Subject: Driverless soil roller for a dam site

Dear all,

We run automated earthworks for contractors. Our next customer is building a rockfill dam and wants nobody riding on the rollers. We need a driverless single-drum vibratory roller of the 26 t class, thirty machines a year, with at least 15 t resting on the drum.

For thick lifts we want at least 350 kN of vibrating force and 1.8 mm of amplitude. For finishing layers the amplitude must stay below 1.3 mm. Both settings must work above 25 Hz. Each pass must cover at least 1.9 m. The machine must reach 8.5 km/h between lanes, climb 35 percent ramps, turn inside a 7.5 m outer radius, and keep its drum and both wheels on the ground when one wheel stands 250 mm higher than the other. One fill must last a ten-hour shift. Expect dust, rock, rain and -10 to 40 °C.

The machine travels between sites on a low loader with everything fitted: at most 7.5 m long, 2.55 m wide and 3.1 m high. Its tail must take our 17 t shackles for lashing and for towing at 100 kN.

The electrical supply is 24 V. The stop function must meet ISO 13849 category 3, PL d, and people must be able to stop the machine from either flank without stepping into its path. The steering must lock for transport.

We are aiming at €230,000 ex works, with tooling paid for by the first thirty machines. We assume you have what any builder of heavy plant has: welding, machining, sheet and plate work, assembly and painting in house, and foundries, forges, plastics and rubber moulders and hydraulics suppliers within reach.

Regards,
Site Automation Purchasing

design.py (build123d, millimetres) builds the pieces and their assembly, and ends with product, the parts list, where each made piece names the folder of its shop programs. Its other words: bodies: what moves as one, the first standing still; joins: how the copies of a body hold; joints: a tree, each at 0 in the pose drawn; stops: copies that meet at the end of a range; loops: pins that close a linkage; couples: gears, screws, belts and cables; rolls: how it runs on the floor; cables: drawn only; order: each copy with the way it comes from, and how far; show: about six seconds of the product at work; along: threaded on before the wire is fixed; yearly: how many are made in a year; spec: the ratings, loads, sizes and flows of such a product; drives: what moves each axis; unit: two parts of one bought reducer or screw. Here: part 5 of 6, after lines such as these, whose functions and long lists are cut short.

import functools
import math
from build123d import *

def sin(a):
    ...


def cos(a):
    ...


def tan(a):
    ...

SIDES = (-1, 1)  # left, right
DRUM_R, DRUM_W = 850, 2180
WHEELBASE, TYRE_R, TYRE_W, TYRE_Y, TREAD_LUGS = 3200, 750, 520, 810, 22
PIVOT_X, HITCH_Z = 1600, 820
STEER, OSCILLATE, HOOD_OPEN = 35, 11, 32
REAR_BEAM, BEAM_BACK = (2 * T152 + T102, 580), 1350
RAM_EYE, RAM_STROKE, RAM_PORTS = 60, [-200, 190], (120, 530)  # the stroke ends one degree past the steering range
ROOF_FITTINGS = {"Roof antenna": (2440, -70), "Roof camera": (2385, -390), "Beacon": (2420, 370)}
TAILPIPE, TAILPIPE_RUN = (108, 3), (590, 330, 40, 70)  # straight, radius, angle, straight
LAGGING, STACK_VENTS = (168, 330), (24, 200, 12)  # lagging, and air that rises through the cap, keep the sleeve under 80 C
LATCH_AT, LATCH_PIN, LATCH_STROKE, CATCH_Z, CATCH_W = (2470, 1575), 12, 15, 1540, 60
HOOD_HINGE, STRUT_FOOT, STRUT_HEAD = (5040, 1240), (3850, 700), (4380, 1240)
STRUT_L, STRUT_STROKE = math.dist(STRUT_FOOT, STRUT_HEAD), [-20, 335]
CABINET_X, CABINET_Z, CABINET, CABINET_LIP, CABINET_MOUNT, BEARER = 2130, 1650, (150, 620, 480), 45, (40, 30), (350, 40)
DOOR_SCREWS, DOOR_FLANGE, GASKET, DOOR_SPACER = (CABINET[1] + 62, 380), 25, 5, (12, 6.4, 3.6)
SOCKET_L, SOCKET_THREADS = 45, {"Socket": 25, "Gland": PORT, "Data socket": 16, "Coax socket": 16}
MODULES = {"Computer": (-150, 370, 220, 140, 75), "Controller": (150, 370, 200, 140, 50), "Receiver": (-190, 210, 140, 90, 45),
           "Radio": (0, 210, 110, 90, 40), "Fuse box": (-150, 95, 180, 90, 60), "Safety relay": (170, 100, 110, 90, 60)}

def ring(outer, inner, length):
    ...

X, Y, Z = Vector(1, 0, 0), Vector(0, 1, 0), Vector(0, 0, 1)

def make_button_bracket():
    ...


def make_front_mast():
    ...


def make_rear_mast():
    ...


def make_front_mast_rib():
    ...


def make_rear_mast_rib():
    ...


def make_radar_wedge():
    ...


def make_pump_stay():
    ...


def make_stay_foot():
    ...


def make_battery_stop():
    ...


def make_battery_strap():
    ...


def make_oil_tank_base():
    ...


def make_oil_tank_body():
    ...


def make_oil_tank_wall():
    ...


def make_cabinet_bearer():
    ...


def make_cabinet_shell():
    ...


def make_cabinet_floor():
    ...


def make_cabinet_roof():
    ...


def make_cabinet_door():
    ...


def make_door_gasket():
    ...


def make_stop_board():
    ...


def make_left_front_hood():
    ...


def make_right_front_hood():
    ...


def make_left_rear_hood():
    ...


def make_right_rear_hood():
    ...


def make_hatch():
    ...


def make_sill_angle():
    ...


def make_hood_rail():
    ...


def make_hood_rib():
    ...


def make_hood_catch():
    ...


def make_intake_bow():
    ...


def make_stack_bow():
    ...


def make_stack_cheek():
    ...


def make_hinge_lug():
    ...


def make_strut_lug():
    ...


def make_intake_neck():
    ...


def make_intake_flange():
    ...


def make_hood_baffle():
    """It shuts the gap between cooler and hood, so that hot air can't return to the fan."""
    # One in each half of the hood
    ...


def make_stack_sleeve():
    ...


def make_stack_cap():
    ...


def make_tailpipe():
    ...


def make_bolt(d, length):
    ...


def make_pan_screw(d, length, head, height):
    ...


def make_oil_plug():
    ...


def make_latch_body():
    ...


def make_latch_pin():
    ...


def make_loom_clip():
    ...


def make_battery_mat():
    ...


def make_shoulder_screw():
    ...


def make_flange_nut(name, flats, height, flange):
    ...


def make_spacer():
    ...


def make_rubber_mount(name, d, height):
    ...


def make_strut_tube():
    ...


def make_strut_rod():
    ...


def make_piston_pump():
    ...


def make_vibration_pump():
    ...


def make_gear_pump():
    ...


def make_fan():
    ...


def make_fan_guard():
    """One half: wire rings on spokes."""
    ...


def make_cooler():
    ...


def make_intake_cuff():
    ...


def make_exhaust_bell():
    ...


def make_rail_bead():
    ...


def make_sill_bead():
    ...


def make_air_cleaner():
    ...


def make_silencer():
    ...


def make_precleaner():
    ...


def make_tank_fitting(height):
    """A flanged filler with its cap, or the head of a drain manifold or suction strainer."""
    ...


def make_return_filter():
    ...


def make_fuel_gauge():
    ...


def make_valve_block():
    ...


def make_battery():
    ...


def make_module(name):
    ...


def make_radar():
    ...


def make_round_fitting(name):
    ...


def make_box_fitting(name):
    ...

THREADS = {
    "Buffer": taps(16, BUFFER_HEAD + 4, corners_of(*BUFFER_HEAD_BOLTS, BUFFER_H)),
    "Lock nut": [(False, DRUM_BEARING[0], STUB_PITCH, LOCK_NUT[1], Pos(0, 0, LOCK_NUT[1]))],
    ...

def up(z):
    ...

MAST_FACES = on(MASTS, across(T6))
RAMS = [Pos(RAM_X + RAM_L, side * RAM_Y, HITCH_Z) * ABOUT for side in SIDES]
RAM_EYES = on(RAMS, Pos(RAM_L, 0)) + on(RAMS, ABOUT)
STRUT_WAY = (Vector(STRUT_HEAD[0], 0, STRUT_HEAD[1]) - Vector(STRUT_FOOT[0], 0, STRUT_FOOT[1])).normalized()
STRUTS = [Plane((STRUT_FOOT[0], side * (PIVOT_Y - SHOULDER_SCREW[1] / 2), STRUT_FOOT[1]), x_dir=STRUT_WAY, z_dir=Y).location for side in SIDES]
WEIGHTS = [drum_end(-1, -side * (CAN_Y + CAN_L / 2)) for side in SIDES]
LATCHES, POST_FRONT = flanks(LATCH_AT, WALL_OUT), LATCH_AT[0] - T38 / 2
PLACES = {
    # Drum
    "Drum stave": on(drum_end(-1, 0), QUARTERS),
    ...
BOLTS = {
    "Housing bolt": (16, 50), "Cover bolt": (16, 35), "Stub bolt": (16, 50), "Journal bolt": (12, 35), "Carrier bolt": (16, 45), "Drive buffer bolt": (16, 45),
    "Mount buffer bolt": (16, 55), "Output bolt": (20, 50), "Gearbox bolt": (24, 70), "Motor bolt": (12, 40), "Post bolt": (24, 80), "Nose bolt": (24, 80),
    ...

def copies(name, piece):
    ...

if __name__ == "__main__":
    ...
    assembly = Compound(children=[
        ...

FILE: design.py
        *copies("Engine bolt", make_bolt(*BOLTS["Engine bolt"])),  # Engine bolt
        *copies("Piston pump", make_piston_pump()),  # Piston pump
        *copies("Vibration pump", make_vibration_pump()),  # Vibration pump
        *copies("Gear pump", make_gear_pump()),  # Gear pump
        *copies("Pump bolt", make_bolt(*BOLTS["Pump bolt"])),  # Pump bolt
        *copies("Gear pump bolt", make_bolt(*BOLTS["Gear pump bolt"])),  # Gear pump bolt
        *copies("Pump stay", make_pump_stay()),  # Pump stay
        *copies("Stay foot", make_stay_foot()),  # Stay foot
        *copies("Stay bolt", make_bolt(*BOLTS["Stay bolt"])),  # Stay bolt
        *copies("Fan", make_fan()),  # Fan
        *copies("Fan bolt", make_bolt(*BOLTS["Fan bolt"])),  # Fan bolt
        *copies("Cooler", make_cooler()),  # Cooler
        *copies("Cooler bolt", make_bolt(*BOLTS["Cooler bolt"])),  # Cooler bolt
        *copies("Fan guard", make_fan_guard()),  # Fan guard
        *copies("Fan guard screw", make_bolt(*BOLTS["Fan guard screw"])),  # Fan guard screw
        *copies("Air cleaner", make_air_cleaner()),  # Air cleaner
        *copies("Intake cuff", make_intake_cuff()),  # Intake cuff
        *copies("Cleaner bolt", make_bolt(*BOLTS["Cleaner bolt"])),  # Cleaner bolt
        *copies("Silencer", make_silencer()),  # Silencer
        *copies("Silencer bolt", make_bolt(*BOLTS["Silencer bolt"])),  # Silencer bolt
        *copies("Oil tank base", make_oil_tank_base()),  # Oil tank base
        *copies("Oil tank body", make_oil_tank_body()),  # Oil tank body
        *copies("Oil tank wall", make_oil_tank_wall()),  # Oil tank wall
        *copies("Oil tank bolt", make_bolt(*BOLTS["Oil tank bolt"])),  # Oil tank bolt
        *copies("Filler", make_tank_fitting(85)),  # Filler
        *copies("Return filter", make_return_filter()),  # Return filter
        *copies("Filter screw", make_bolt(*BOLTS["Filter screw"])),  # Filter screw
        *copies("Suction strainer", make_tank_fitting(85)),  # Suction strainer
        *copies("Drain manifold", make_tank_fitting(85)),  # Drain manifold
        *copies("Filler screw", make_bolt(*BOLTS["Filler screw"])),  # Filler screw
        *copies("Hose adaptor", make_round_fitting("Hose adaptor")),  # Hose adaptor
        *copies("Breather", make_round_fitting("Breather")),  # Breather
        *copies("Fuel gauge", make_fuel_gauge()),  # Fuel gauge
        *copies("Gauge screw", make_bolt(10, 20)),  # Gauge screw
        *copies("Fuel sender", make_round_fitting("Level sender")),  # Fuel sender
        *copies("Sight glass", make_round_fitting("Sight glass")),  # Sight glass
        *copies("Level sender", make_round_fitting("Level sender")),  # Level sender
        *copies("Drain plug", make_oil_plug()),  # Drain plug
        *copies("Valve block", make_valve_block()),  # Valve block
        *copies("Valve bolt", make_bolt(*BOLTS["Valve bolt"])),  # Valve bolt
        *copies("Battery mat", make_battery_mat()),  # Battery mat
        *copies("Battery", make_battery()),  # Battery
        *copies("Battery stop", make_battery_stop()),  # Battery stop
        *copies("Battery strap", make_battery_strap()),  # Battery strap
        *copies("Strap bolt", make_bolt(*BOLTS["Strap bolt"])),  # Strap bolt
        *copies("Isolator", make_round_fitting("Isolator")),  # Isolator
        *copies("Cabinet bearer", make_cabinet_bearer()),  # Cabinet bearer
        *copies("Cabinet mount", make_rubber_mount("Cabinet mount", *CABINET_MOUNT)),  # Cabinet mount
        *copies("Cabinet floor", make_cabinet_floor()),  # Cabinet floor
        *copies("Cabinet shell", make_cabinet_shell()),  # Cabinet shell
        *copies("Cabinet roof", make_cabinet_roof()),  # Cabinet roof
        *copies("Cabinet bolt", make_bolt(*BOLTS["Cabinet bolt"])),  # Cabinet bolt
        *copies("Door gasket", make_door_gasket()),  # Door gasket
        *copies("Door spacer", ring(*DOOR_SPACER)),  # Door spacer
        *copies("Cabinet door", make_cabinet_door()),  # Cabinet door
        *copies("Door screw", make_bolt(*BOLTS["Door screw"])),  # Door screw
        *copies("Computer", make_module("Computer")),  # Computer
        *copies("Controller", make_module("Controller")),  # Controller
        *copies("Receiver", make_module("Receiver")),  # Receiver
        *copies("Radio", make_module("Radio")),  # Radio
        *copies("Fuse box", make_module("Fuse box")),  # Fuse box
        *copies("Safety relay", make_module("Safety relay")),  # Safety relay
        *copies("Module screw", make_bolt(*BOLTS["Module screw"])),  # Module screw
        *copies("Board spacer", make_spacer()),  # Board spacer
        *copies("Stop board", make_stop_board()),  # Stop board
        *copies("Board screw", make_pan_screw(3, 6, 5.6, 2.4)),  # Board screw
        *copies("Socket", make_round_fitting("Socket")),  # Socket
        *copies("Gland", make_round_fitting("Gland")),  # Gland
        *copies("Data socket", make_round_fitting("Data socket")),  # Data socket
        *copies("Coax socket", make_round_fitting("Coax socket")),  # Coax socket
        *copies("Stop button", make_round_fitting("Stop button")),  # Stop button
        *copies("Reset button", make_round_fitting("Reset button")),  # Reset button
        *copies("Key switch", make_round_fitting("Key switch")),  # Key switch
        *copies("Button bracket", make_button_bracket()),  # Button bracket
        *copies("Step lamp", make_box_fitting("Step lamp")),  # Step lamp
        *copies("Loom clip", make_loom_clip()),  # Loom clip
        *copies("Front mast", make_front_mast()),  # Front mast
        *copies("Rear mast", make_rear_mast()),  # Rear mast
        *copies("Front mast rib", make_front_mast_rib()),  # Front mast rib
        *copies("Rear mast rib", make_rear_mast_rib()),  # Rear mast rib
        *copies("Radar wedge", make_radar_wedge()),  # Radar wedge
        *copies("Mast bolt", make_bolt(*BOLTS["Mast bolt"])),  # Mast bolt
        *copies("Radar", make_radar()),  # Radar
        *copies("Radar screw", make_bolt(*BOLTS["Radar screw"])),  # Radar screw
        *copies("Sounder", make_round_fitting("Sounder")),  # Sounder
        *copies("Mast camera", make_box_fitting("Mast camera")),  # Mast camera
        *copies("Mast antenna", make_round_fitting("Mast antenna")),  # Mast antenna
        *copies("Roof antenna", make_round_fitting("Roof antenna")),  # Roof antenna
        *copies("Roof camera", make_box_fitting("Roof camera")),  # Roof camera
        *copies("Beacon", make_round_fitting("Beacon")),  # Beacon
        *copies("Radio antenna", make_round_fitting("Radio antenna")),  # Radio antenna
        *copies("Tail lamp", make_box_fitting("Tail lamp")),  # Tail lamp
        *copies("Fitting nut", make_flange_nut("Fitting nut", 24, 16, 40)),  # Fitting nut
        *copies("Left front hood", make_left_front_hood()),  # Left front hood
        *copies("Right front hood", make_right_front_hood()),  # Right front hood
        *copies("Left rear hood", make_left_rear_hood()),  # Left rear hood
        *copies("Right rear hood", make_right_rear_hood()),  # Right rear hood
        *copies("Hatch", make_hatch()),  # Hatch
        *copies("Hatch nut", make_flange_nut("Hatch nut", 8, 6, 30)),  # Hatch nut
        *copies("Hatch screw", make_pan_screw(5, 16, 9.5, 3.7)),  # Hatch screw
        *copies("Sill angle", make_sill_angle()),  # Sill angle
        *copies("Sill bead", make_sill_bead()),  # Sill bead
        *copies("Sill screw", make_bolt(*BOLTS["Sill screw"])),  # Sill screw
        *copies("Hood rail", make_hood_rail()),  # Hood rail
        *copies("Rail bead", make_rail_bead()),  # Rail bead
        *copies("Hood rib", make_hood_rib()),  # Hood rib
        *copies("Hood catch", make_hood_catch()),  # Hood catch
        *copies("Hood baffle", make_hood_baffle()),  # Hood baffle
        *copies("Hood bumper", make_round_fitting("Hood bumper")),  # Hood bumper
        *copies("Latch body", make_latch_body()),  # Latch body
        *copies("Latch pin", make_latch_pin()),  # Latch pin
        *copies("Intake bow", make_intake_bow()),  # Intake bow
        *copies("Stack bow", make_stack_bow()),  # Stack bow
        *copies("Stack cheek", make_stack_cheek()),  # Stack cheek
        *copies("Hinge lug", make_hinge_lug()),  # Hinge lug
        *copies("Strut lug", make_strut_lug()),  # Strut lug
        *copies("Strut tube", make_strut_tube()),  # Strut tube
        *copies("Strut rod", make_strut_rod()),  # Strut rod
        *copies("Shoulder screw", make_shoulder_screw()),  # Shoulder screw
        *copies("Intake neck", make_intake_neck()),  # Intake neck
        *copies("Intake flange", make_intake_flange()),  # Intake flange
        *copies("Precleaner", make_precleaner()),  # Precleaner
        *copies("Stack sleeve", make_stack_sleeve()),  # Stack sleeve
        *copies("Stack cap", make_stack_cap()),  # Stack cap
        *copies("Tailpipe", make_tailpipe()),  # Tailpipe
        *copies("Exhaust bell", make_exhaust_bell()),  # Exhaust bell
        *copies("Lagging", ring(LAGGING[0], TAILPIPE[0], LAGGING[1])),  # Lagging
    ])


# ================================================================ product
YELLOW, DARK, GREY, LIGHT, WORN = "#f29c0c paint", "#2b2e33 paint", "#55575a paint", "#c9cbc8 paint", "#9a9696 paint"
STEEL, OILED, BLACK, RUBBER, WHITE = "steel", "blackened steel", "blackened steel", "black rubber", "white plastic"
PLATE, MILD, ALLOY = "structural steel S355", "mild steel S235", "alloy steel 42CrMo4"

SPHERICAL = "spherical roller bearing 22324 C4 for vibrating machines, 120x260x86"
DRUM_ROLLER = "tapered roller bearing 32930, 150x210x38"
TAPERED = "matched pair of tapered roller bearings 32016 X, 80x125x58, with its seals and spacer rings"
SLEWING = "sealed crossed-roller slewing bearing 310x570x80"
GEARBOX = "planetary gearbox 100:1, 65 kN m, with its own tapered bearings, face seal and spring-applied brake"
DRUM_MOTOR = "two-speed axial piston hydraulic motor 107 cc 42 MPa, with 24 V shift solenoid and speed pickup"
VIBRATION_MOTOR = "fixed axial piston hydraulic motor 100 cc 35 MPa, with speed pickup"
AXLE = "rigid drive axle 70:1 with two-speed 107 cc hydraulic motor, self-locking differential, planetary hubs and spring-applied wet brakes"
WHEEL = "wheel: tyre 20.5-25 L3 16 PR on its rim 25 x 17.00"
RAM = "double-acting hydraulic cylinder 100/56 x 390, 16 MPa, with greased eyes"
STRUT = "locking gas strut 14/28 x 355, 1000 N, with friction brake"
LATCH = "spring indexing plunger M20x1.5, pin 12 x 15, with rest position"
ENCODER = "absolute encoder 12 bit, CANopen, 24 V 1 W"


def made(folder, finish, material=PLATE):
    return {"folder": folder, "material": material, "finish": finish}


def bought(what, kg, finish, material="steel", **more):
    return {"bought": what, "grams": round(1000 * kg), "finish": finish, "material": material, **more}


PIECES = {
    # Drum
    "Drum stave": made("drum_stave", WORN),
    "Drum disc": made("drum_disc", DARK),
    "End ring": made("end_ring", GREY),
    "Packing strip": made("packing_strip", GREY),
    "Hub ring": made("hub_ring", DARK),
    "Right hub ring": made("right_hub_ring", DARK),
    "Hub plug": bought("socket screw plug M8x10, coated with sealant", 0.003, STEEL),
    "Oil tube": made("oil_tube", DARK),
    "Oil plug": bought("screw plug DIN 910 M20x1.5 with its sealing ring", 0.07, STEEL),
    "Bearing housing": made("bearing_housing", DARK, "ductile iron"),
    "Housing seal": {"bought": "ORING 355x3.5", "material": "rubber FKM"},
    "Cap seal": {"bought": "ORING 208x2.5", "material": "rubber FKM"},
    "Housing cover": made("housing_cover", DARK),
    "Drum breather": bought("gearbox breather M20x1.5 with splash baffle and filter", 0.06, "brass", "brass"),
    "Drum stub": made("drum_stub", OILED, ALLOY),
    # Exciter
    "Exciter shaft": made("exciter_shaft", STEEL, ALLOY),
    "Weight key": bought("parallel key DIN 6885 A 36x20x100", 0.52, STEEL),
    "Weight hub": made("weight_hub", OILED),
    "Weight cheek": made("weight_cheek", OILED),
    "Weight rim": made("weight_rim", OILED),
    "Weight stop": made("weight_stop", OILED),
    "Weight plug": bought("socket screw plug DIN 906 M20x1.5, taper thread, coated with a sealing thread lock", 0.02, STEEL),
    "Loose weight": made("loose_weight", OILED, "cast steel"),
    "Exciter inner ring": bought(SPHERICAL, 10, STEEL),
    "Exciter outer ring": bought(SPHERICAL, 12, STEEL),
    "Bearing retainer": made("bearing_retainer", OILED),
    "Quill shaft": made("quill_shaft", OILED, ALLOY),
    "Quill seal": bought("radial shaft seal DIN 3760 50x90x10", 0.07, RUBBER, "rubber FKM"),
    "Coupling": bought("curved-tooth gear coupling 95 x 103, sealed and greased for life, both hubs splined 40 x 1.25, 860 N m, takes 0.8 of offset and 2 of end float", 3.6, STEEL),
    "Vibration motor": bought(VIBRATION_MOTOR, 26, DARK),
    "Vibration motor shaft": bought(VIBRATION_MOTOR, 8, STEEL),
    # Drum supports
    "Bearing carrier": made("bearing_carrier", DARK, "steel C45"),
    "Drum inner ring": bought(DRUM_ROLLER, 2.5, STEEL),
    "Drum outer ring": bought(DRUM_ROLLER, 1.4, STEEL),
    "Lock nut": bought("slotted bearing lock nut KML 30, M150x2, with locking insert", 1.3, STEEL),
    "Carrier seal": bought("radial shaft seal DIN 3760 180x210x15", 0.3, RUBBER, "rubber NBR"),
    "Grease plug": bought("socket screw plug M10x10", 0.005, STEEL),
    "Buffer plate": made("buffer_plate", DARK),
    "Accelerometer": bought("compaction accelerometer 50 g, 4-20 mA, M8 stud", 0.15, STEEL, "stainless steel 316"),
    "Grease nipple": bought("grease nipple DIN 71412 A M8", 0.005, "zinc steel"),
    "Grease relief": bought("grease relief fitting M8, 0.2 bar", 0.006, "zinc steel"),
    "Buffer": bought("rubber-metal shear buffer 250x190x100, 60 Shore A, bonded to two four-bolt steel plates", 16.5, RUBBER, "rubber NR"),
    "Drive plate": made("drive_plate", DARK),
    "Gearbox output": bought(GEARBOX, 85, DARK),
    "Gearbox case": bought(GEARBOX, 105, DARK),
    "Gearbox input": bought(GEARBOX, 6, STEEL),
    "Gearbox bracket": made("gearbox_bracket", DARK),
    "Gearbox dowel": {"bought": "ISO2338 20x60"},
    "Drum motor": bought(DRUM_MOTOR, 34, GREY),
    "Drum motor shaft": bought(DRUM_MOTOR, 8, STEEL),
    "Mount plate": made("mount_plate", DARK),
    "Bracket post": made("bracket_post", DARK),
    # Drum frame
    "Inner side plate": made("inner_side_plate", YELLOW),
    "Outer side plate": made("outer_side_plate", YELLOW),
    "Front beam": made("front_beam", YELLOW, MILD),
    "Front beam backing": made("front_beam_backing", YELLOW, MILD),
    "Nose plate": made("nose_plate", YELLOW, MILD),
    "Beam shim": made("beam_shim", YELLOW, MILD),
    "Beam cap": made("beam_cap", YELLOW, MILD),
    "Cap plug": bought("screw plug DIN 910 M20x1.5 with its sealing ring", 0.07, STEEL),
    "Rear beam": made("rear_beam", YELLOW, MILD),
    "Rear beam core": made("rear_beam_core", YELLOW, MILD),
    "Rear beam backing": made("rear_beam_backing", YELLOW, MILD),
    "Scraper": made("scraper", DARK, "wear steel 450 HB"),
    "Scraper washer": {"bought": "ISO7089 M20"},
    "Hose guard": made("hose_guard", DARK, MILD),
    "Left hose guard": made("left_hose_guard", DARK, MILD),
    "Hose clamp": made("hose_clamp", "black plastic", "acetal (POM)"),
    "Clamp nut": bought("self-locking flange nut DIN 6927 M8", 0.008, "zinc steel"),
    "Hose saddle": made("hose_saddle", DARK, MILD),
    "Stop peg": made("stop_peg", YELLOW),
    "Steering stop": made("steering_stop", YELLOW),
    "Lock lug": made("lock_lug", DARK),
    "Lock bar": made("lock_bar", "#c0281e paint"),
    "Lock pin": bought("clevis pin ISO 2341 B 36x85, hardened", 0.8, "zinc steel"),
    "Linch pin": bought("linch pin DIN 11023 8x45, with its spring clip", 0.04, "zinc steel"),
    "Inclinometer": bought("two-axis inclinometer, 45 degrees, CANopen, 24 V 1 W", 0.25, DARK, "aluminium"),
    # Hitch and steering
    "Slewing inner ring": bought(SLEWING, 36, STEEL),
    "Slewing outer ring": bought(SLEWING, 52, DARK),
    "Hitch plate": made("hitch_plate", YELLOW),
    "Hitch rib": made("hitch_rib", YELLOW),
    "Hitch ear": made("hitch_ear", YELLOW),
    "Hitch boss": made("hitch_boss", YELLOW),
    "Pivot inner ring": bought(TAPERED, 1.9, STEEL),
    "Pivot outer ring": bought(TAPERED, 1.3, STEEL),
    "Pivot circlip": bought("circlip, snap ring SB 125x2.5", 0.03, BLACK, "spring steel", flexible=True),
    "Pivot shim": bought("shim washer DIN 988 80x100x1", 0.022, STEEL),
    "Frame ear": made("frame_ear", DARK),
    "King pin": made("king_pin", OILED, ALLOY),
    "Ram lug": made("ram_lug", YELLOW),
    "Ram barrel": bought(RAM, 28, DARK),
    "Ram rod": bought(RAM, 16, "chrome"),
    "Ram pin": made("ram_pin", OILED, ALLOY),
    "Ram circlip": bought("circlip DIN 471 50x2", 0.01, BLACK, "spring steel", flexible=True),
    "Encoder arm": made("encoder_arm", DARK),
    "Encoder": bought(ENCODER, 0.35, STEEL, "aluminium"),
    "Encoder shaft": bought(ENCODER, 0.025, STEEL),
    "Encoder stub": bought("shaft adaptor, M10 to 10 h7", 0.02, STEEL, "stainless steel 304"),
    "Encoder coupling": bought("bellows coupling 25 x 28 with clamp hubs, bores 10, takes 0.35 of offset and 0.6 of end float at 30 N", 0.035, STEEL, "stainless steel 304"),
    # Rear frame and tail
    "Frame wall": made("frame_wall", DARK),
    "Bulkhead": made("bulkhead", DARK),
    "Anchor plate": made("anchor_plate", DARK),
    "Axle saddle": made("axle_saddle", DARK),
    "Engine bearer": made("engine_bearer", DARK),
    "Cooler shelf": made("cooler_shelf", DARK),
    "Deck": made("deck", DARK),
    "Deck lip": made("deck_lip", DARK, MILD),
    "Deck trim": bought("grommet strip for 13 plate, 1380 long", 0.14, RUBBER, "rubber EPDM"),
    "Hood post": made("hood_post", DARK),
    "Valance post": made("valance_post", DARK),
    "Battery tray": made("battery_tray", DARK),
    "Tray trim": bought("grommet strip for 13 plate, 220 long", 0.022, RUBBER, "rubber EPDM"),
    "Step stringer": made("step_stringer", DARK),
    "Step tread": made("step_tread", DARK, MILD),
    "Pivot boss": made("pivot_boss", DARK),
    "Tail wall": made("tail_wall", YELLOW),
    "Tail plate": made("tail_plate", YELLOW),
    "Tank side": made("tank_side", YELLOW, MILD),
    "Left tank side": made("left_tank_side", YELLOW, MILD),
    "Tank wrap": made("tank_wrap", YELLOW, MILD),
    "Left tank wrap": made("left_tank_wrap", YELLOW, MILD),
    "Filler pocket": made("filler_pocket", YELLOW, MILD),
    "Pocket cheek": made("pocket_cheek", YELLOW, MILD),
    "Lashing tube": made("lashing_tube", YELLOW) | {"inside": DARK},
    "Cross tube": made("cross_tube", DARK),
    "Front valance": made("front_valance", DARK, MILD),
    "Rear valance": made("rear_valance", DARK, MILD),
    "Inlet grille": made("inlet_grille", DARK, MILD),
    "Grab rail": bought("steel bow handle 20 x 280, tapped M8", 0.9, DARK),
    "Panel handle": bought("steel bow handle 14 x 110, tapped M8", 0.2, DARK),
    "Belly tray": made("belly_tray", DARK, MILD),
    "Tail tray": made("tail_tray", DARK, MILD),
    # Axle and wheels
    "Axle": bought(AXLE, 780, DARK),
    "Axle hub": bought(AXLE, 260, DARK),
    "Rim": bought(WHEEL, 135, YELLOW),
    "Tyre": bought(WHEEL, 215, "#55524f rubber", "rubber NR"),
    "Hub cover": made("hub_cover", DARK, "steel DC01"),
    # Engine and hydraulics
    "Engine mount": bought("rubber-metal mount 100x50 M16", 0.9, RUBBER, "rubber NR"),
    "Engine": bought("six-cylinder turbo diesel engine 177 kW at 2200 rpm, with torsional coupling and SAE D pump pad, heat shields, belt guard, controller, 24 V starter and 28 V 70 A alternator", 760, GREY, "cast iron"),
    "Piston pump": bought("variable axial piston pump 100 cc 42 MPa, closed loop, SAE D flange and through drive, with charge pump, relief valves and 24 V 1.2 A control", 62, DARK, "cast iron"),
    "Vibration pump": bought("variable axial piston pump 100 cc, closed loop, SAE D flange, with charge pump, pressure limiter and relief valves set to 33 MPa, and 24 V 1.2 A control", 60, DARK, "cast iron"),
    "Gear pump": bought("steering gear pump 32 cc 16 MPa", 11, DARK, "cast iron"),
    "Pump stay": made("pump_stay", DARK),
    "Stay foot": made("stay_foot", DARK),
    "Fan": bought("engine fan 740, eight blades", 6, "black plastic", "PA6-GF30"),
    "Cooler": bought("cooler pack for water (0.66 m2), charge air and oil, with plenum, shroud and side seals", 145, "aluminium", "aluminium"),
    "Fan guard": bought("half of a split welded-wire finger guard for a 740 fan", 1.3, "zinc steel"),
    "Air cleaner": bought("two-stage air cleaner on its bracket", 12, "black plastic", "PP-GF30"),
    "Intake cuff": bought("rubber bellows cuff 124 with its band clamp, 55 free", 0.2, RUBBER, "rubber EPDM"),
    "Silencer": bought("lagged exhaust silencer on its bracket", 22, STEEL, "stainless steel 430"),
    "Oil tank base": made("oil_tank_base", DARK, MILD),
    "Oil tank body": made("oil_tank_body", DARK, MILD),
    "Oil tank wall": made("oil_tank_wall", DARK, MILD),
    "Filler": bought("flanged tank filler with gasket, strainer and sealed cap", 0.6, "zinc steel"),
    "Return filter": bought("tank-top return filter 10 micron, 250 l/min, with 1.7 bar bypass, gasket and down pipe", 5, "aluminium", "aluminium"),
    "Suction strainer": bought("flanged suction strainer DN50, 200 l/min, with gasket and four outlets", 1.2, "aluminium", "aluminium"),
    "Drain manifold": bought("flanged tank manifold DN50, free bore, with gasket and four inlets", 1, "aluminium", "aluminium"),
    "Hose adaptor": bought("hose adaptor M20x1.5 with O-ring face seal", 0.1, "zinc steel"),
    "Breather": bought("tank breather M20x1.5 with filter and splash trap", 0.06, "zinc steel"),
    "Fuel gauge": bought("column level gauge for diesel, 127 centres, with its seals", 0.08, "clear", "PA6"),
    "Gauge screw": bought("banjo screw M10x20 with its sealing rings", 0.02, "zinc steel"),
    "Fuel sender": bought("hydrostatic level sensor for diesel, 0 to 100 mbar, 4-20 mA, M20x1.5, 24 V 0.5 W", 0.1, STEEL, "stainless steel 316"),
    "Sight glass": bought("domed oil sight glass M20x1.5", 0.04, "clear", "brass"),
    "Level sender": bought("oil level and temperature sensor M20x1.5, 24 V 0.5 W", 0.1, STEEL, "brass"),
    "Drain plug": bought("screw plug DIN 910 M20x1.5 with its sealing ring", 0.07, STEEL),
    "Valve block": bought("valve block: proportional steering valve with 16 MPa relief and shock valves, and brake release valve with a tank port of its own, 24 V 1.2 A each", 16, STEEL),
    # Electrics
    "Battery mat": bought("ribbed battery mat with a rim, 10 thick", 0.8, RUBBER, "rubber EPDM"),
    "Battery": bought("lead-acid starter battery 12 V 180 Ah, sealed, with terminal covers", 45, "black plastic", "PP"),
    "Battery stop": made("battery_stop", DARK, MILD),
    "Battery strap": made("battery_strap", DARK, MILD),
    "Isolator": bought("two-pole battery isolator switch 24 V: 250 A for starter and alternator, and a pole with a 60 A fuse for the control rail", 0.5, "red plastic", "PA6-GF30"),
    "Cabinet bearer": made("cabinet_bearer", DARK, MILD),
    "Cabinet mount": bought("rubber-metal mount 40x30 M8", 0.08, RUBBER, "rubber NR"),
    "Cabinet floor": made("cabinet_floor", LIGHT, MILD),
    "Cabinet shell": made("cabinet_shell", LIGHT, MILD),
    "Cabinet roof": made("cabinet_roof", LIGHT, MILD),
    "Door gasket": made("door_gasket", RUBBER, "foam"),
    "Door spacer": bought("spacer washer 6.4x12x3.6", 0.002, STEEL),
    "Cabinet door": made("cabinet_door", LIGHT, MILD),
    "Computer": bought("fanless vehicle computer with CAN and Ethernet, 24 V 45 W", 2.8, "aluminium", "aluminium"),
    "Controller": bought("mobile machine controller, 16 outputs of 3 A, 24 V 8 W", 1.2, "aluminium", "aluminium"),
    "Receiver": bought("RTK receiver for position and heading, 24 V 5 W", 0.6, "aluminium", "aluminium"),
    "Radio": bought("fleet radio with two-channel safety stop contacts, 24 V 6 W", 0.4, "aluminium", "aluminium"),
    "Fuse box": bought("fuse and relay box 24 V 60 A", 0.8, "aluminium", "aluminium"),
    "Safety relay": bought("two-channel safety relay, ISO 13849 category 3 PL d, force-guided 10 A contacts, cross-short detection, monitored manual reset, 24 V 3 W", 0.4, "yellow plastic", "PA6-GF30"),
    "Board spacer": bought("hexagon spacer M3x10, male and female", 0.002, "brass", "brass"),
    "Stop board": made("stop_board", "green plastic", "FR4"),
    "Board screw": {"bought": "ISO7045 M3x6"},
    "Socket": bought("sealed bulkhead connector, 28 poles, M25x1.5, with keyed plug", 0.14, STEEL, "brass"),
    "Gland": bought("cable gland M20x1.5 for one 16 mm2 core", 0.04, STEEL, "brass"),
    "Data socket": bought("sealed M12 bulkhead connector, 8 poles, M16x1.5, with keyed plug", 0.04, STEEL, "brass"),
    "Coax socket": bought("TNC bulkhead connector 50 ohm, M16x1.5, with its plug", 0.035, STEEL, "brass"),
    "Stop button": bought("emergency stop switch, latching, two positively opening contacts, IP67, 24 V 6 A", 0.07, "red plastic", "PA6"),
    "Reset button": bought("reset push button, one closing contact, IP67, 24 V", 0.04, "blue plastic", "PA6"),
    "Key switch": bought("key switch, off and run, key free only when off, with weather cap, IP67, 24 V 6 A", 0.06, "black plastic", "PA6"),
    "Button bracket": made("button_bracket", YELLOW, MILD),
    "Step lamp": bought("LED work and marker lamp 24 V 18 W", 0.8, "#f3e3c8 plastic", "PC"),
    "Loom clip": bought("cushioned cable clamp 23, M10 stud", 0.03, "zinc steel"),
    "Front mast": made("front_mast", YELLOW, MILD),
    "Rear mast": made("rear_mast", YELLOW, MILD),
    "Front mast rib": made("front_mast_rib", YELLOW, MILD),
    "Rear mast rib": made("rear_mast_rib", YELLOW, MILD),
    "Radar wedge": made("radar_wedge", YELLOW, MILD),
    "Radar": bought("77 GHz obstacle radar, 30 degrees of elevation, CAN, 24 V 7 W", 0.4, "black plastic", "PBT-GF30"),
    "Sounder": bought("travel alarm 24 V 5 W", 0.2, "black plastic", "PA6"),
    "Mast camera": bought("Ethernet camera 24 V 3 W", 0.3, DARK, "aluminium"),
    "Mast antenna": bought("GNSS disc antenna with TNC socket, M16 stud", 0.45, WHITE, "ASA"),
    "Roof antenna": bought("GNSS mushroom antenna on its post, M16 stud", 0.8, WHITE, "ASA"),
    "Roof camera": bought("wide-angle Ethernet camera 24 V 5 W, M16 stud", 0.7, DARK, "aluminium"),
    "Beacon": bought("amber LED beacon 24 V 12 W, M16 stud", 0.5, "#ffb347 plastic", "PC"),
    "Radio antenna": bought("low-profile radio antenna, M16 stud", 0.4, "#3a3d42 plastic", "ASA"),
    "Tail lamp": bought("LED tail lamp 24 V 3 W, M16 stud", 0.2, "#8c1a16 plastic", "PC"),
    "Fitting nut": bought("nut M16 with captive washer 40", 0.06, "zinc steel"),
    # Hoods
    "Left front hood": made("left_front_hood", YELLOW, "ASA"),
    "Right front hood": made("right_front_hood", YELLOW, "ASA"),
    "Left rear hood": made("left_rear_hood", YELLOW, "ASA"),
    "Right rear hood": made("right_rear_hood", YELLOW, "ASA"),
    "Hatch": made("hatch", "#8d8f98 plastic", "ASA"),
    "Hatch nut": bought("bonding nut M5 on a 30 disc", 0.008, STEEL, "stainless steel 316"),
    "Hatch screw": {"bought": "ISO7045 M5x16"},
    "Sill angle": made("sill_angle", DARK, MILD),
    "Sill bead": bought("bead of elastic polyurethane adhesive, 30 x 10", 0.31, RUBBER, "polyurethane rubber"),
    "Hood rail": made("hood_rail", DARK, MILD),
    "Rail bead": bought("bead of elastic polyurethane adhesive, 25 x 10", 0.75, RUBBER, "polyurethane rubber"),
    "Hood rib": made("hood_rib", DARK, MILD),
    "Hood catch": made("hood_catch", DARK),
    "Hood baffle": made("hood_baffle", RUBBER, "foam"),
    "Hood bumper": bought("rubber-metal bumper 40x30, M8 stud", 0.06, RUBBER, "rubber NR"),
    "Latch body": bought(LATCH, 0.08, BLACK),
    "Latch pin": bought(LATCH, 0.08, BLACK),
    "Intake bow": made("intake_bow", DARK, MILD),
    "Stack bow": made("stack_bow", DARK, MILD),
    "Stack cheek": made("stack_cheek", DARK, MILD),
    "Hinge lug": made("hinge_lug", DARK),
    "Strut lug": made("strut_lug", DARK),
    "Strut tube": bought(STRUT, 1.6, DARK),
    "Strut rod": bought(STRUT, 1.2, "chrome"),
    "Shoulder screw": bought("shoulder screw ISO 7379 20x20 M16", 0.14, BLACK),
    "Intake neck": made("intake_neck", DARK, MILD),
    "Intake flange": made("intake_flange", DARK, MILD),
    "Precleaner": bought("cyclone precleaner for a 130 neck, with its band clamp", 2.2, "black plastic", "PP"),
    "Stack sleeve": made("stack_sleeve", DARK, MILD),
    "Stack cap": made("stack_cap", DARK, MILD),
    "Tailpipe": made("tailpipe", DARK, MILD),
    "Exhaust bell": bought("concentric welding reducer 168 x 108 x 3", 0.85, DARK, MILD),
    "Lagging": bought("glass fibre exhaust wrap for 650 C, wound 30 thick and tied with stainless wire", 0.7, "aluminium", "glass fibre fabric"),
}
PIECES |= {name: {"bought": f"ISO4017 M{d}x{length}", "finish": BLACK} for name, (d, length) in BOLTS.items()}  # grade 10.9, black zinc flake
for name, threads in THREADS.items():
    PIECES[name]["threads"] = [{"male": male, "d": d, "pitch": pitch, "from": list(at.position), "to": list((at * up(-length)).position)} for male, d, pitch, length, at in threads]


def each(*names):
    """All copies of the pieces named; a copy's own name stands for itself."""
    return [copy for name in names for copy in ([f"{name}-{k + 1}" for k in range(len(PLACES[name]))] if name in PLACES else [name])]


def place_of(copy):
    name, _, k = copy.rpartition("-")
    return PLACES[name][int(k) - 1]


def of_side(side, *names):
    return [copy for copy in each(*names) if place_of(copy).position.Y * side > 0]


def joined(how, first, *others):
    return [[first, copy, how] for copy in each(*others)]


def paired(how, a, b):
    return [[first, second, how] for first, second in zip(each(a), each(b))]


def put(way, travel, *names):
    return [{"put": each(*names), "from": list(way), "travel": travel}]


def led(names, *moves):
    """A way with corners, from the piece's place outward."""
    return [{"put": each(*names), "path": [list(move) for move in moves]}]


def laid(how, *names):
    return [{"put": each(*names), "in_place": how}]


def fit(*names, travel=100, way=1):
    """Each copy comes in along its own z axis; those that come the same way share a step."""
    steps = {}
    for copy in each(*names):
        steps.setdefault(tuple(round(way * v, 6) + 0.0 for v in Plane(place_of(copy)).z_dir), []).append(copy)
    return [{"put": alike, "from": list(axis), "travel": travel} for axis, alike in steps.items()]


def screw(*names):
    return fit(*names, travel=BOLTS[each(*names)[0].rpartition("-")[0]][1] + 2)


def group(name, first, *steps):
    return [{"group": name, "steps": [{"put": each(first)}, *sum(steps, [])]}]


HANDS = list(zip(SIDES, (1, 2), ("left", "right")))
TANK_SIDES, TANK_WRAPS = {-1: "Left tank side-1", 1: "Tank side-1"}, {-1: "Left tank wrap-1", 1: "Tank wrap-1"}
HUB_RINGS = each("Hub ring", "Right hub ring")
MAST_PIECES = [[f"{name}-{k}" for name in ("Radar", "Sounder", "Mast camera", "Mast antenna", "Fitting nut")] for k in (1, 2)]
MAST_SCREWS = [(each("Mast bolt")[4 * k:4 * k + 4], each("Radar screw")[2 * k:2 * k + 2]) for k in (0, 1)]

BODIES = {
    "rear frame": each("Frame wall"),
    "hitch": each("Hitch plate", "Hitch rib", "Hitch ear", "Hitch boss", "Hitch bolt", "Slewing outer ring", "Pivot outer ring", "Pivot circlip", "Encoder arm", "Arm screw", "Encoder", "Encoder screw")
    + each("Ram lug")[:4] + each("Ram pin")[:2] + each("Ram circlip")[:2],
    "drum frame": each("Rear beam", "Front beam", "Beam cap", "Inner side plate", "Outer side plate", "Post bolt", "Nose bolt", "Scraper", "Scraper washer", "Scraper bolt", "Hose guard", "Left hose guard",
                       "Hose saddle", "Guard screw", "Stop peg", "Inclinometer", "Slewing inner ring", "Slewing bolt", "Bracket post", "Gearbox bracket", "Gearbox bolt", "Gearbox case", "Drum motor",
                       "Motor bolt", "Mount plate", "Mount buffer bolt", "Buffer plate", "Carrier bolt", "Bearing carrier", "Drum outer ring", "Grease plug", "Carrier seal",
                       "Vibration motor", "Accelerometer", "Grease nipple", "Grease relief", "Front mast", "Loom clip-7") + of_side(1, "Buffer", "Buffer foot bolt")
    + each("Front beam backing", "Nose plate", "Beam shim", "Rear beam core", "Rear beam backing", "Steering stop", "Lock bar", "Lock pin", "Linch pin", "Front mast rib", "Radar wedge")
    + each("Gearbox dowel", "Hose clamp", "Clamp screw", "Clamp nut", "Cap plug") + each("Lock lug")[:4] + each("Button bracket")[:2] + each("Stop button")[:4] + sum(MAST_SCREWS[0], MAST_PIECES[0]),
    "drum": each("Drum stave", "Drum disc", "End ring", "Packing strip", *HUB_RINGS, "Hub plug", "Oil tube", "Oil plug", "Bearing housing", "Housing seal", "Cap seal", "Housing bolt", "Housing cover",
                 "Cover bolt", "Drum stub", "Stub bolt", "Lock nut", "Drum breather", "Drum inner ring", "Exciter outer ring", "Quill seal", "Drive plate", "Drive buffer bolt", "Gearbox output", "Output bolt")
    + of_side(-1, "Buffer", "Buffer foot bolt"),
    "drum rotor": each("Drum motor shaft", "Gearbox input"),
    "exciter": each("Exciter shaft", "Weight key", "Weight hub", "Weight cheek", "Weight rim", "Weight stop", "Weight plug", "Exciter inner ring", "Bearing retainer",
                    "Quill shaft", "Journal bolt", "Coupling", "Vibration motor shaft"),
    "engine hood": each("Left rear hood", "Right rear hood", "Hood rail", "Hood rib", "Hood catch", "Intake bow", "Stack bow", "Hinge lug", "Strut lug", "Intake neck", "Precleaner", "Stack sleeve", "Stack cap",
                        "Stack cheek", "Rail bead", "Hood baffle", "Intake flange", "Exhaust bell", "Lagging", "Tailpipe", "Tail lamp", "Fitting nut-6", "Fitting nut-7", "Shoulder screw-5", "Shoulder screw-6"),
}

DRUM_AXIS = {"type": "hinge", "at": [0, 0, DRUM_R], "axis": [0, 1, 0]}
JOINTS = [
    {"name": "steering", "type": "hinge", "on": "rear frame", "moves": "hitch", "at": [PIVOT_X, 0, HITCH_Z], "axis": [0, 0, 1], "range": [-STEER, STEER]},
    {"name": "oscillation", "type": "hinge", "on": "hitch", "moves": "drum frame", "at": [BEAM_BACK, 0, HITCH_Z], "axis": [1, 0, 0], "range": [-OSCILLATE, OSCILLATE], "holds_by": "load"},
    {"name": "drum", "on": "drum frame", "moves": "drum", **DRUM_AXIS},
    {"name": "drum rotor", "on": "drum frame", "moves": "drum rotor", **DRUM_AXIS},
    {"name": "exciter", "on": "drum", "moves": "exciter", **DRUM_AXIS},
    {"name": "engine hood", "type": "hinge", "on": "rear frame", "moves": "engine hood", "at": [HOOD_HINGE[0], 0, HOOD_HINGE[1]], "axis": [0, 1, 0], "range": [0, HOOD_OPEN],
     "holds_by": ["Strut tube-1", "Strut rod-1"], "after": {"left latch": LATCH_STROKE, "right latch": LATCH_STROKE}},
]
STOPS = [{"joint": "oscillation", "at": -side * OSCILLATE, "between": [f"Stop peg-{k}", "Hitch plate-1"]} for side, k, _ in HANDS]
STOPS += [{"joint": "steering", "at": -side * STEER, "between": [f"Steering stop-{k}", f"Frame wall-{k}"]} for side, k, _ in HANDS]
LOOPS = []
# Steering: 16 MPa on both pistons at 330. Drum: 107 cc x 100. Wheels: 107 cc x 70, shared. Exciter: 100 cc, direct
DRIVES = [
    {"joint": "steering", "by": ["Ram barrel-1", "Ram rod-1"], "rated": 55000, "peak": 69000, "speed": 11.5},  # both rams together give this
    {"joint": "drum", "by": ["Drum motor-1", "Drum motor shaft-1"], "rated": 55000, "peak": 64000, "speed": 189, "brake": True},
    {"joint": "exciter", "by": ["Vibration motor-1", "Vibration motor shaft-1"], "rated": 300, "peak": 500, "speed": 11880, "with": "drum"},
]

# Shaft seals are drawn at the size of their bores, without the oversize of their rubber
# Tees and laps have MAG fillets; the butts of drum and frame are bevelled and welded through. The weld metal is not drawn
# The hood halves are hot-gas welded, and bonded to their steel on thick polyurethane beads
JOINS = [
    *[[f"Drum stave-{k}", f"Drum stave-{k % 4 + 1}", "weld"] for k in range(1, 5)],
    *[[packing, stave, "weld"] for packing, stave in zip(each("Packing strip"), 4 * each("Drum stave"))],
    *[[packing, half, "weld"] for packing, half in zip(each("Packing strip"), [f"{name}-{k}" for name in ("Drum disc", "End ring") for k in (1, 1, 2, 2, 4, 4, 3, 3)])],
    *joined("weld", "Oil tube-1", *HUB_RINGS), *[[housing, hub, "press"] for housing, hub in zip(each("Bearing housing"), HUB_RINGS)],
    *joined("press", "Exciter shaft-1", "Weight hub"), *paired("press", "Exciter outer ring", "Bearing housing"),
    *joined("press", "Drum stub-1", "Drum inner ring", "Quill seal"), *joined("press", "Bearing carrier-1", "Drum outer ring", "Carrier seal"),
    *joined("weld", "Gearbox bracket-1", *of_side(-1, "Bracket post")), *joined("weld", "Mount plate-1", *of_side(1, "Bracket post")), *joined("press", "Gearbox case-1", "Gearbox dowel"),
    *paired("weld", "Inner side plate", "Outer side plate"), *joined("weld", "Rear beam-1", "Inner side plate", "Stop peg", "Steering stop", *each("Lock lug")[:4]),
    *joined("weld", "Rear beam core-1", "Rear beam", "Rear beam backing", "Inner side plate"), *joined("weld", "Rear beam backing-1", "Inner side plate"),
    *joined("weld", "Front beam-1", "Front beam backing", "Nose plate", "Beam cap"), *paired("weld", "Beam cap", "Front beam backing"), *paired("weld", "Button bracket", "Outer side plate"),
    *joined("weld", "Frame wall-2", *each("Lock lug")[4:]), *paired("clamp", "Linch pin", "Lock pin"), *joined("clamp", "Encoder coupling-1", "Encoder stub", "Encoder shaft"),
    *joined("rests", "Lock bar-1", "Lock lug-2", "Lock lug-4"), ["Lock pin-1", "Lock lug-1", "rests"], ["Lock pin-2", "Lock lug-3", "rests"],
    *joined("weld", "Front mast-1", "Front mast rib", "Radar wedge"), *joined("weld", "Rear mast-1", "Rear mast rib"), *joined("weld", "Pump stay-1", "Stay foot"),
    *joined("weld", "Left tank wrap-1", "Button bracket-3"), *joined("weld", "Tank wrap-1", *each("Button bracket")[3:]), *joined("weld", "Oil tank wall-1", "Cabinet bearer"),
    *paired("weld", "Intake flange", "Intake neck"), *paired("clamp", "Intake cuff", "Air cleaner"), *paired("weld", "Exhaust bell", "Tailpipe"), *paired("tie", "Lagging", "Tailpipe"),
    *joined("weld", "Hitch plate-1", "Hitch rib", "Hitch ear", *each("Ram lug")[:4]), *joined("weld", "Hitch rib-1", *each("Ram lug")[:4]), *paired("weld", "Hitch boss", "Hitch ear"),
    *paired("press", "Pivot outer ring", "Hitch boss"), *paired("snap", "Pivot circlip", "Hitch boss"), *paired("snap", "Ram circlip", "Ram pin"),
    *joined("weld", "Bulkhead-1", "Frame ear", "Deck", "Battery tray"), *joined("weld", "Anchor plate-1", *each("Ram lug")[4:]),
    *joined("weld", "Oil tank base-1", "Oil tank body", "Oil tank wall"), *paired("weld", "Oil tank body", "Oil tank wall"),
    *joined("weld", "Cabinet shell-1", "Cabinet floor", "Cabinet roof"), *joined("weld", "Battery tray-1", "Battery stop"), *paired("weld", "Deck lip", "Deck"),
    *paired("weld", "Intake neck", "Intake bow"), *joined("weld", "Stack sleeve-1", "Stack bow", "Stack cheek", "Stack cap"), *joined("weld", "Stack bow-1", "Stack cheek"), *paired("weld", "Tailpipe", "Stack cap"),
    *paired("clamp", "Precleaner", "Intake neck"), *paired("weld", "Left front hood", "Right front hood"), *paired("weld", "Left rear hood", "Right rear hood"),
]

for side, k, hand in HANDS:
    ram, strut = RAMS[k - 1], STRUTS[k - 1]
    BODIES |= {f"{hand} wheel": [f"Axle hub-{k}", *of_side(side, "Rim", "Tyre", "Wheel bolt", "Hub cover", "Hub cover screw")], f"{hand} weight": [f"Loose weight-{k}"],
               f"{hand} ram": [f"Ram barrel-{k}"], f"{hand} ram rod": [f"Ram rod-{k}"], f"{hand} strut": [f"Strut tube-{k}"], f"{hand} strut rod": [f"Strut rod-{k}"],
               f"{hand} latch": [f"Latch pin-{k}"]}
    JOINTS += [
        {"name": f"{hand} wheel", "type": "hinge", "on": "rear frame", "moves": f"{hand} wheel", "at": [WHEELBASE, side * TYRE_Y, TYRE_R], "axis": [0, 1, 0]},
        {"name": f"{hand} weight", "type": "hinge", "on": "exciter", "moves": f"{hand} weight", "at": list(WEIGHTS[k - 1].position), "axis": [0, 1, 0], "range": [0, 180],
         "slack": True, "holds_by": "load"},
        {"name": f"{hand} ram", "type": "hinge", "on": "rear frame", "moves": f"{hand} ram", "at": list(ram.position), "axis": [0, 0, 1]},
        {"name": f"{hand} ram rod", "type": "slide", "on": f"{hand} ram", "moves": f"{hand} ram rod", "at": list(ram.position), "axis": [-1, 0, 0], "range": RAM_STROKE},
        {"name": f"{hand} strut", "type": "hinge", "on": "rear frame", "moves": f"{hand} strut", "at": list(strut.position), "axis": [0, 1, 0]},
        {"name": f"{hand} strut rod", "type": "slide", "on": f"{hand} strut", "moves": f"{hand} strut rod", "at": list(strut.position), "axis": list(STRUT_WAY), "range": STRUT_STROKE},
        {"name": f"{hand} latch", "type": "slide", "on": "rear frame", "moves": f"{hand} latch", "at": list(LATCHES[k - 1].position), "axis": [0, side, 0], "range": [0, LATCH_STROKE]},
    ]
    STOPS += [{"joint": f"{hand} weight", "at": at, "between": [f"Loose weight-{k}", f"Weight stop-{k}"]} for at in (0, 180)]
    STOPS += [{"joint": "engine hood", "at": 0, "between": [f"Hood catch-{k}", f"Hood bumper-{k}"]}]
    LOOPS += [{"between": [f"{hand} ram rod", "hitch"], "at": list(RAM_EYES[k - 1].position), "axis": [0, 0, 1]},
              {"between": [f"{hand} strut rod", "engine hood"], "at": list((strut * Pos(STRUT_L, 0)).position), "axis": [0, 1, 0]}]
    DRIVES += [{"joint": f"{hand} wheel", "by": ["Axle-1", f"Axle hub-{k}"], "rated": 18000, "peak": 22000, "speed": 202, "brake": True}]
    JOINS += [
        *joined("weld", HUB_RINGS[k - 1], *of_side(side, "Drum disc")), [*of_side(side, "Drum disc"), "weld"], [*of_side(side, "End ring"), "weld"],
        *joined("weld", f"Weight hub-{k}", *of_side(side, "Weight cheek", "Weight stop")), *joined("weld", f"Weight rim-{k}", *of_side(side, "Weight cheek")),
        *joined("weld", f"Weight stop-{k}", *of_side(side, "Weight cheek")),
        *joined("weld", f"Frame wall-{k}", "Bulkhead", "Anchor plate", "Engine bearer", "Deck", "Battery tray", f"Axle saddle-{k}", f"Tail wall-{k}", f"Pivot boss-{k + 2}",
                f"Step stringer-{k}", f"Step stringer-{k + 2}", f"Hood post-{k}", *of_side(side, "Valance post")),
        *[[f"Step stringer-{s}", tread, "weld"] for s in (k, k + 2) for tread in of_side(side, "Step tread")],
        *joined("weld", f"Tail wall-{k}", "Tail plate", "Cooler shelf", "Cross tube", f"Pivot boss-{k}", f"Lashing tube-{k}", TANK_WRAPS[side], TANK_SIDES[side], f"Filler pocket-{k}"),
        *joined("weld", TANK_SIDES[side], TANK_WRAPS[side], f"Filler pocket-{k}", f"Lashing tube-{k}", *each("Pocket cheek")[2 * k - 2:2 * k]),
        *joined("weld", f"Filler pocket-{k}", *each("Pocket cheek")[2 * k - 2:2 * k]),
        *joined("weld", f"Hood rail-{k}", "Stack bow", f"Hinge lug-{k}", f"Strut lug-{k}", f"Hood rib-{k}", f"Hood catch-{k}"),
        *joined("weld", f"Hood rib-{k}", "Intake bow", "Stack bow"),
        *joined("glue", f"Rail bead-{k}", f"Hood rail-{k}", f"{hand.title()} rear hood"), *joined("glue", f"Sill bead-{k}", f"Sill angle-{k}", f"{hand.title()} front hood"),
        *joined("glue", f"Hood baffle-{k}", f"{hand.title()} rear hood"),
    ]


def for_both(steps):
    return [step for hand in HANDS for step in steps(*hand)]


def mast_steps(k, name):
    out, (bolts, radar_screws) = Plane(MAST_FACES[k - 1]).z_dir, MAST_SCREWS[k - 1]
    return (put(out, 100, name) + screw(*bolts) + fit(f"Radar-{k}") + screw(*radar_screws) + fit(f"Mast antenna-{k}") + fit(f"Fitting nut-{k}", travel=25)
            + fit(f"Sounder-{k}") + fit(f"Mast camera-{k}", travel=20))


def buffer_steps():
    """On the drive side, a buffer and its bolts come in through the end ring's bore, and then move outward behind it."""
    steps = []
    for k, buffer in enumerate(of_side(-1, "Buffer")):
        way = Y * -150, Plane(place_of(buffer)).x_dir * -40, Y * -400
        steps += led([buffer], *way) + led(each("Buffer foot bolt")[4 * k:4 * k + 4], *way)
    return steps + fit(*of_side(1, "Buffer"), travel=550) + screw(*of_side(1, "Buffer foot bolt"))


# Each weldment is machined where it needs it, and coated, before anything is screwed to it
ORDER = sum([
    # Exciter and drum
    for_both(lambda side, k, hand: group(f"{hand} disc", f"Drum disc-{2 * k - 1}", fit(f"Drum disc-{2 * k}")) + group(f"{hand} end ring", f"End ring-{2 * k - 1}", fit(f"End ring-{2 * k}"))
             + group(f"{hand} drum head", HUB_RINGS[k - 1], put(Y * -side, 100, f"@{hand} disc"))),
    group("drum core", "Oil tube", for_both(lambda side, k, hand: put(Y * side, 100, f"@{hand} drum head"))),
    group("drum body", "Drum stave-1", *[put(X * cos(45 + 90 * k) + Z * sin(45 + 90 * k), 600, f"Drum stave-{k + 1}") for k in (1, 2, 3)], put(Y, 1800, "@drum core"),
          for_both(lambda side, k, hand: put(Y * side, 600, *of_side(side, "Packing strip")[:4]) + put(Y * side, 200, f"@{hand} end ring") + put(Y * side, 200, *of_side(side, "Packing strip")[4:]))),
    for_both(lambda side, k, hand: group(f"{hand} weight unit", f"Weight hub-{k}", fit(f"Weight cheek-{2 * k - 1}", way=-1), fit(f"Weight stop-{k}", travel=150),
                                         fit(f"Weight rim-{k}", travel=150), put(Y * side, 150, f"Loose weight-{k}"), fit(f"Weight cheek-{2 * k}"), fit(*of_side(side, "Weight plug")))),
    # The weight units and the carrier with its bearings go on warmed to 90 C; the exciter's bearings are pressed into their housings, and slide onto the shaft
    group("exciter shaft", "Exciter shaft", fit("Weight key"), for_both(lambda side, k, hand: put(Y * side, 300, f"@{hand} weight unit"))),
    for_both(lambda side, k, hand: group(f"{hand} housing", f"Bearing housing-{k}", fit(f"Exciter inner ring-{k}", f"Exciter outer ring-{k}", way=-1), fit(f"Housing seal-{k}", way=-1), fit(f"Cap seal-{k}"))),
    group("stub", "Drum stub", fit("Quill seal", way=-1)),
    group("carrier", "Bearing carrier", *[put(way, 120, f"Drum inner ring-{k}", f"Drum outer ring-{k}") for k, way in ((1, Y), (2, -Y))], put(-Y, 50, "Carrier seal"), fit("Grease plug")),
    group("left bracket", "Gearbox bracket", put(-Y, 100, *of_side(-1, "Bracket post"))),
    group("right bracket", "Mount plate", put(Y, 100, *of_side(1, "Bracket post"))),
    group("drum unit", "@drum body", fit("Hub plug"), put(-Y, 600, "@left housing"), screw(*of_side(-1, "Housing bolt")), put(Y, 1800, "@exciter shaft"), put(Y, 600, "@right housing"),
          screw(*of_side(1, "Housing bolt")), fit("Bearing retainer", "Quill shaft", travel=500), screw("Journal bolt"), fit(*of_side(1, "Oil plug")),
          fit("Housing cover", travel=450), put(Y, 450, "@stub"), screw("Cover bolt"), screw("Stub bolt"), fit("Drum breather"),
          fit("Coupling", travel=300), put(Y, 400, "@carrier"), fit("Lock nut", travel=300), fit("Buffer plate", travel=250), screw("Carrier bolt"),
          fit("Accelerometer", "Grease nipple", "Grease relief", travel=250), fit("Vibration motor", "Vibration motor shaft", travel=300), screw(*of_side(1, "Motor bolt")),
          buffer_steps(), put(Y, 200, "@right bracket"), screw("Mount buffer bolt"), fit("Drive plate", travel=450), screw("Drive buffer bolt"),
          fit("Gearbox output", "Gearbox case", "Gearbox input", travel=450), screw("Output bolt"), fit(*of_side(-1, "Oil plug"), travel=250),
          put(-Y, 200, "@left bracket"), fit("Gearbox dowel"), screw("Gearbox bolt")),
    # Drum frame and hitch
    group("front box", "Front beam", put(X, 100, "Front beam backing"), put(-X, 100, "Nose plate"), put(Z, 100, "Beam cap")),
    group("front mast", "Front mast", put(-X, 300, "Radar wedge"), put(-X - Z, 300, "Front mast rib")),
    group("rear mast", "Rear mast", put(X - Z, 300, "Rear mast rib")),
    group("hitch body", "Hitch plate", put(X, 100, "Hitch rib", "Hitch ear"), fit("Hitch boss", travel=80), put(X, 100, "Ram lug-1", "Ram lug-3"), put(X, 100, "Ram lug-2", "Ram lug-4"),
          fit("Pivot inner ring", "Pivot outer ring"), fit("Pivot circlip", travel=40)),
    group("front unit", "Rear beam", put(-X, 100, "Rear beam core"), put(-X, 100, "Rear beam backing"), fit("Stop peg", "Steering stop"), put(X, 100, "Lock lug-1", "Lock lug-3"), put(X, 100, "Lock lug-2", "Lock lug-4"),
          for_both(lambda side, k, hand: put(Y * side, 100, f"Inner side plate-{k}") + put(Y * side, 100, f"Outer side plate-{k}") + put(Z, 100, f"Button bracket-{k}")),
          put(X, 150, "Lock bar"), fit("Lock pin"), fit("Linch pin", travel=50),
          fit("Slewing inner ring", "Slewing outer ring", travel=150), screw("Slewing bolt"), put(X, 150, "@hitch body"), screw("Hitch bolt"), fit("Inclinometer", "Loom clip-7"),
          put(-X, 2300, "@drum unit"), screw("Post bolt"), fit("Drum motor", "Drum motor shaft", travel=300), screw(*of_side(-1, "Motor bolt")),
          put(-X, 500, "@front box"), put(-X, 500, "Beam shim"), screw("Nose bolt"), fit("Scraper"), fit("Scraper washer"), screw("Scraper bolt"),
          put(Z, 300, "Hose guard", "Left hose guard", "Hose saddle"), screw("Guard screw"),
          *[led([half], Y * (-side * depth), X * 900) for side in SIDES for half, depth in zip(of_side(side, "Hose clamp"), (57, 57, 30, 30))],
          screw("Clamp screw"), fit("Clamp nut", travel=20), fit(*each("Stop button")[:4], "Cap plug"), mast_steps(1, "@front mast")),
    # Tanks, power pack, cabinet and hoods
    for_both(lambda side, k, hand: group(f"{hand} tank skin", TANK_SIDES[side], put(-Z, 800, f"Filler pocket-{k}"), put(-Z, 800, *each("Pocket cheek")[2 * k - 2:2 * k]))),
    for_both(lambda side, k, hand: group(f"{hand} steps", f"Step stringer-{k}", put(X, 100, *of_side(side, "Step tread")), put(X, 100, f"Step stringer-{k + 2}"))),
    for_both(lambda side, k, hand: group(f"{hand} front panel", f"Front valance-{k}", fit(f"Grab rail-{k}"), screw(*of_side(side, "Handle screw")[:2]))
             + group(f"{hand} rear panel", f"Rear valance-{k}", fit(f"Panel handle-{k}"), screw(*of_side(side, "Handle screw")[2:]))),
    group("oil tank", "Oil tank base", fit("Oil tank body"), put(-X, 400, "Oil tank wall"), put(X, 200, "Cabinet bearer"),
          fit("Filler-3", "Suction strainer", "Drain manifold", *each("Hose adaptor")[4:], "Breather-3", "Sight glass", "Level sender", "Drain plug"), screw(*each("Filler screw")[6:]),
          fit("Return filter", travel=620), screw("Filter screw")),
    group("pump stay", "Pump stay", fit("Stay foot", way=-1)),
    group("power pack", "Engine", *[put(-X, 80, pump) + screw(*each("Pump bolt")[4 * k:4 * k + 4]) for k, pump in enumerate(each("Piston pump", "Vibration pump"))],
          put(-X, 80, "Gear pump"), screw("Gear pump bolt"), put(Z, 200, "@pump stay"), screw("Stay bolt"),
          fit("Air cleaner"), screw("Cleaner bolt"), fit("Intake cuff"), put(X, 100, "Silencer"), screw("Silencer bolt"), fit("Fan"), screw("Fan bolt")),
    group("cabinet", "Cabinet floor", fit("Cabinet shell"), fit("Cabinet roof"), fit(*SOCKET_THREADS), fit(*MODULES, "Board spacer", travel=200), screw("Module screw"), fit("Stop board", travel=200),
          fit("Board screw")),
    group("stack", "Tailpipe", fit("Stack cap", travel=400, way=-1), fit("Exhaust bell", way=-1), laid("wound", "Lagging")),
    for_both(lambda side, k, hand: group(f"{hand} hood skin", f"{hand.title()} rear hood", fit(f"Tail lamp-{k}"), fit(f"Fitting nut-{k + 5}", travel=30), put(Y * -side, 700, f"Hood baffle-{k}"))),
    group("rear hood", "Hood rail-1", put(Z, 100, "Hood rib-1"), put(Z, 100, "Intake bow", "Stack bow"), put(-Y, 100, "Hood rib-2"), put(-Z, 100, "Hood rail-2"),
          put(-Z, 100, "Hinge lug", "Strut lug", "Hood catch"), put(X, 100, "Intake neck", "Stack sleeve"), put(-Z, 100, "Stack cheek"),
          fit("Intake flange", way=-1), put(Z, 450, "@stack"), for_both(lambda side, k, hand: led([f"@{hand} hood skin"], Z * 110, Y * (side * 700))), laid("poured", "Rail bead"),
          fit("Precleaner")),
    group("front hood", "Left front hood", put(Y, 100, "Right front hood"), laid("poured", "Sill bead"), put(-Z, 100, "Sill angle"), fit(*ROOF_FITTINGS), fit(*each("Fitting nut")[2:5], "Hatch nut", travel=30)),
    group("hatch", "Hatch", fit("Radio antenna"), fit("Fitting nut-8", travel=30)),
    # Rear frame
    [{"put": ["Bulkhead-1"]}], *[put(-X, 100, ear) for ear in each("Frame ear")], for_both(lambda side, k, hand: put(Y * side, 100, f"Frame wall-{k}")),
    put(Z, 800, "Anchor plate", "Axle saddle", "Engine bearer"), put(-X, 100, "Ram lug-5", "Ram lug-7"), put(-X, 100, "Ram lug-6", "Ram lug-8"), put(Z, 400, "Battery tray"),
    put(Z, 400, "Battery stop"), put(Z, 100, "Deck"), put(Z, 100, "Deck lip", "Hood post", "Valance post"),
    put(X, 100, "Tail wall"), put(X, 100, "Tail plate"), put(Z, 750, "Cooler shelf", "Cross tube"), fit("Pivot boss"), fit("Lashing tube"),
    for_both(lambda side, k, hand: put(Y * side, 600, TANK_WRAPS[side]) + put(Y * side, 600, f"@{hand} tank skin") + put(Y * side, 100, f"@{hand} steps")),
    put(X, 100, *each("Button bracket")[2:]), put(Y, 100, "Lock lug-5"), put(Y, 100, "Lock lug-6"),
    # Machinery
    fit("Filler-1", "Filler-2", travel=250), screw(*each("Filler screw")[:6]), fit("Breather-1", "Breather-2", "Fuel gauge"), fit("Gauge screw", travel=22), fit("Deck trim", "Tray trim"),
    for_both(lambda side, k, hand: led(of_side(side, "Hose adaptor")[:2], Y * (-side * 40), X * -100, Z * -400) + led([f"Fuel sender-{k}"], Y * (-side * 40), Z * -200)),
    put(-Z, 450, "Axle", "Axle hub"), screw("Axle bolt"), put(-X, 900, "Ram barrel", "Ram rod"), put(Z, 150, "Ram pin-3", "Ram pin-4"), put(-Z, 30, "Ram circlip-3", "Ram circlip-4"),
    for_both(lambda side, k, hand: led([f"Strut tube-{k}", f"Strut rod-{k}"], Y * (-side * 40), X * 150, Z * 700)), fit("Shoulder screw-3", "Shoulder screw-4"),
    fit("Battery mat"), led(["Battery"], Z * 25, X * 300, Z * 400), fit("Battery strap", travel=350), screw("Strap bolt"), fit("Valve block", travel=350), screw("Valve bolt"),
    fit("Isolator", "Hood bumper", *each("Loom clip")[:6]),
    fit("Engine mount"), put(Z, 700, "@power pack"), screw("Engine bolt"), led(["Cooler"], X * 90, Z * 800), screw("Cooler bolt"),
    put(Z, 600, "Fan guard-1"), led(["Fan guard-2"], Z * -150, X * -160, Z * -700), screw("Fan guard screw"),
    fit("Rim", "Tyre", travel=500), screw("Wheel bolt"), fit("Hub cover", way=-1), screw("Hub cover screw"),
    # Both halves are joined
    put(-X, 600, "@front unit"), put(Y, 250, "Pivot shim"), fit("King pin", travel=180), screw("King pin bolt"),
    for_both(lambda side, k, hand: led([f"Ram pin-{k}"], Z * 150, Y * (side * 1000))), put(-Z, 30, "Ram circlip-1", "Ram circlip-2"),
    fit("Encoder stub"), fit("Encoder coupling"), led(["Encoder arm"], Z * 30, Y * 200), screw("Arm screw"), fit("Encoder", "Encoder shaft", travel=200), screw("Encoder screw"),
    put(Z, 200, "@oil tank"), for_both(lambda side, k, hand: led(of_side(side, "Oil tank bolt"), Z * 120, Y * (side * 800))),
    fit("Cabinet mount"), put(Z, 900, "@cabinet"), screw("Cabinet bolt"),
    fit("Door gasket"), fit("Door spacer"), fit("Cabinet door"), screw("Door screw"),
    # Panels, hoods and sensors
    for_both(lambda side, k, hand: put(Z, 600, f"@{hand} rear panel") + put(Z, 600, f"@{hand} front panel") + put(Z, 600, f"Inlet grille-{k}")), screw("Valance screw"),
    fit(*each("Stop button")[4:], "Reset button", "Key switch", "Step lamp"),
    put(Z, 1100, "@rear hood"), for_both(lambda side, k, hand: led([f"Shoulder screw-{k}", f"Shoulder screw-{k + 4}"], Y * (-side * 45), X * -160, Z * -900)),
    fit("Belly tray", "Tail tray", travel=150, way=-1), screw("Belly screw"),
    fit("Latch body", "Latch pin"), put(Z, 1100, "@front hood"), screw("Sill screw"), put(Z, 100, "@hatch"), fit("Hatch screw"), mast_steps(2, "@rear mast"),
], [])


def corners_and_runs(way):
    """A body's name holds for the points after it."""
    body, corners = "rear frame", []
    for item in way:
        if isinstance(item, str):
            body = item
        else:
            corners.append((body, Vector(item)))
    return corners, [(b - a).normalized() for (_, a), (_, b) in zip(corners, corners[1:])]


def cable(d, *way, finish=RUBBER):
    """A hose or lead through corner points, bent at BEND diameters."""
    corners, runs = corners_and_runs(way)
    through = [(*corners[0], runs[0])]
    for (body, corner), before, after in zip(corners[1:], runs, runs[1:]):
        leg = max(BEND * d * tan(before.get_angle(after) / 2), d)
        through += [(body, corner - before * leg, before), (body, corner + after * leg, after)]
    through.append((*corners[-1], runs[-1]))
    return {"d": d, "finish": finish, "through": [[body, list(at), list(run)] for body, at, run in through]}


def lead(seat, *way, d=6, socket=None):
    """One lead of a loom: seat 0 is its middle, 1 to 8 lie round it. A camera's or antenna's lead joins it from a socket of its own."""
    corners, runs = corners_and_runs(way)
    aside, laid_up = Vector(cos(45 * seat), sin(45 * seat)) * (LOOM_R if seat else 0), []
    for (body, corner), before, after in zip(corners[:-2], runs[:1] + runs, runs):
        slip = aside.dot(after) / (1 + before.dot(after))
        laid_up += [body, corner + aside - before * slip]
        aside -= (before + after) * slip
    if socket:
        laid_up[:2] = [*from_socket(socket, UNDER_CABINET + 85), laid_up[1] - Z * 70]
    return cable(d, *laid_up, *corners[-2], *corners[-1])
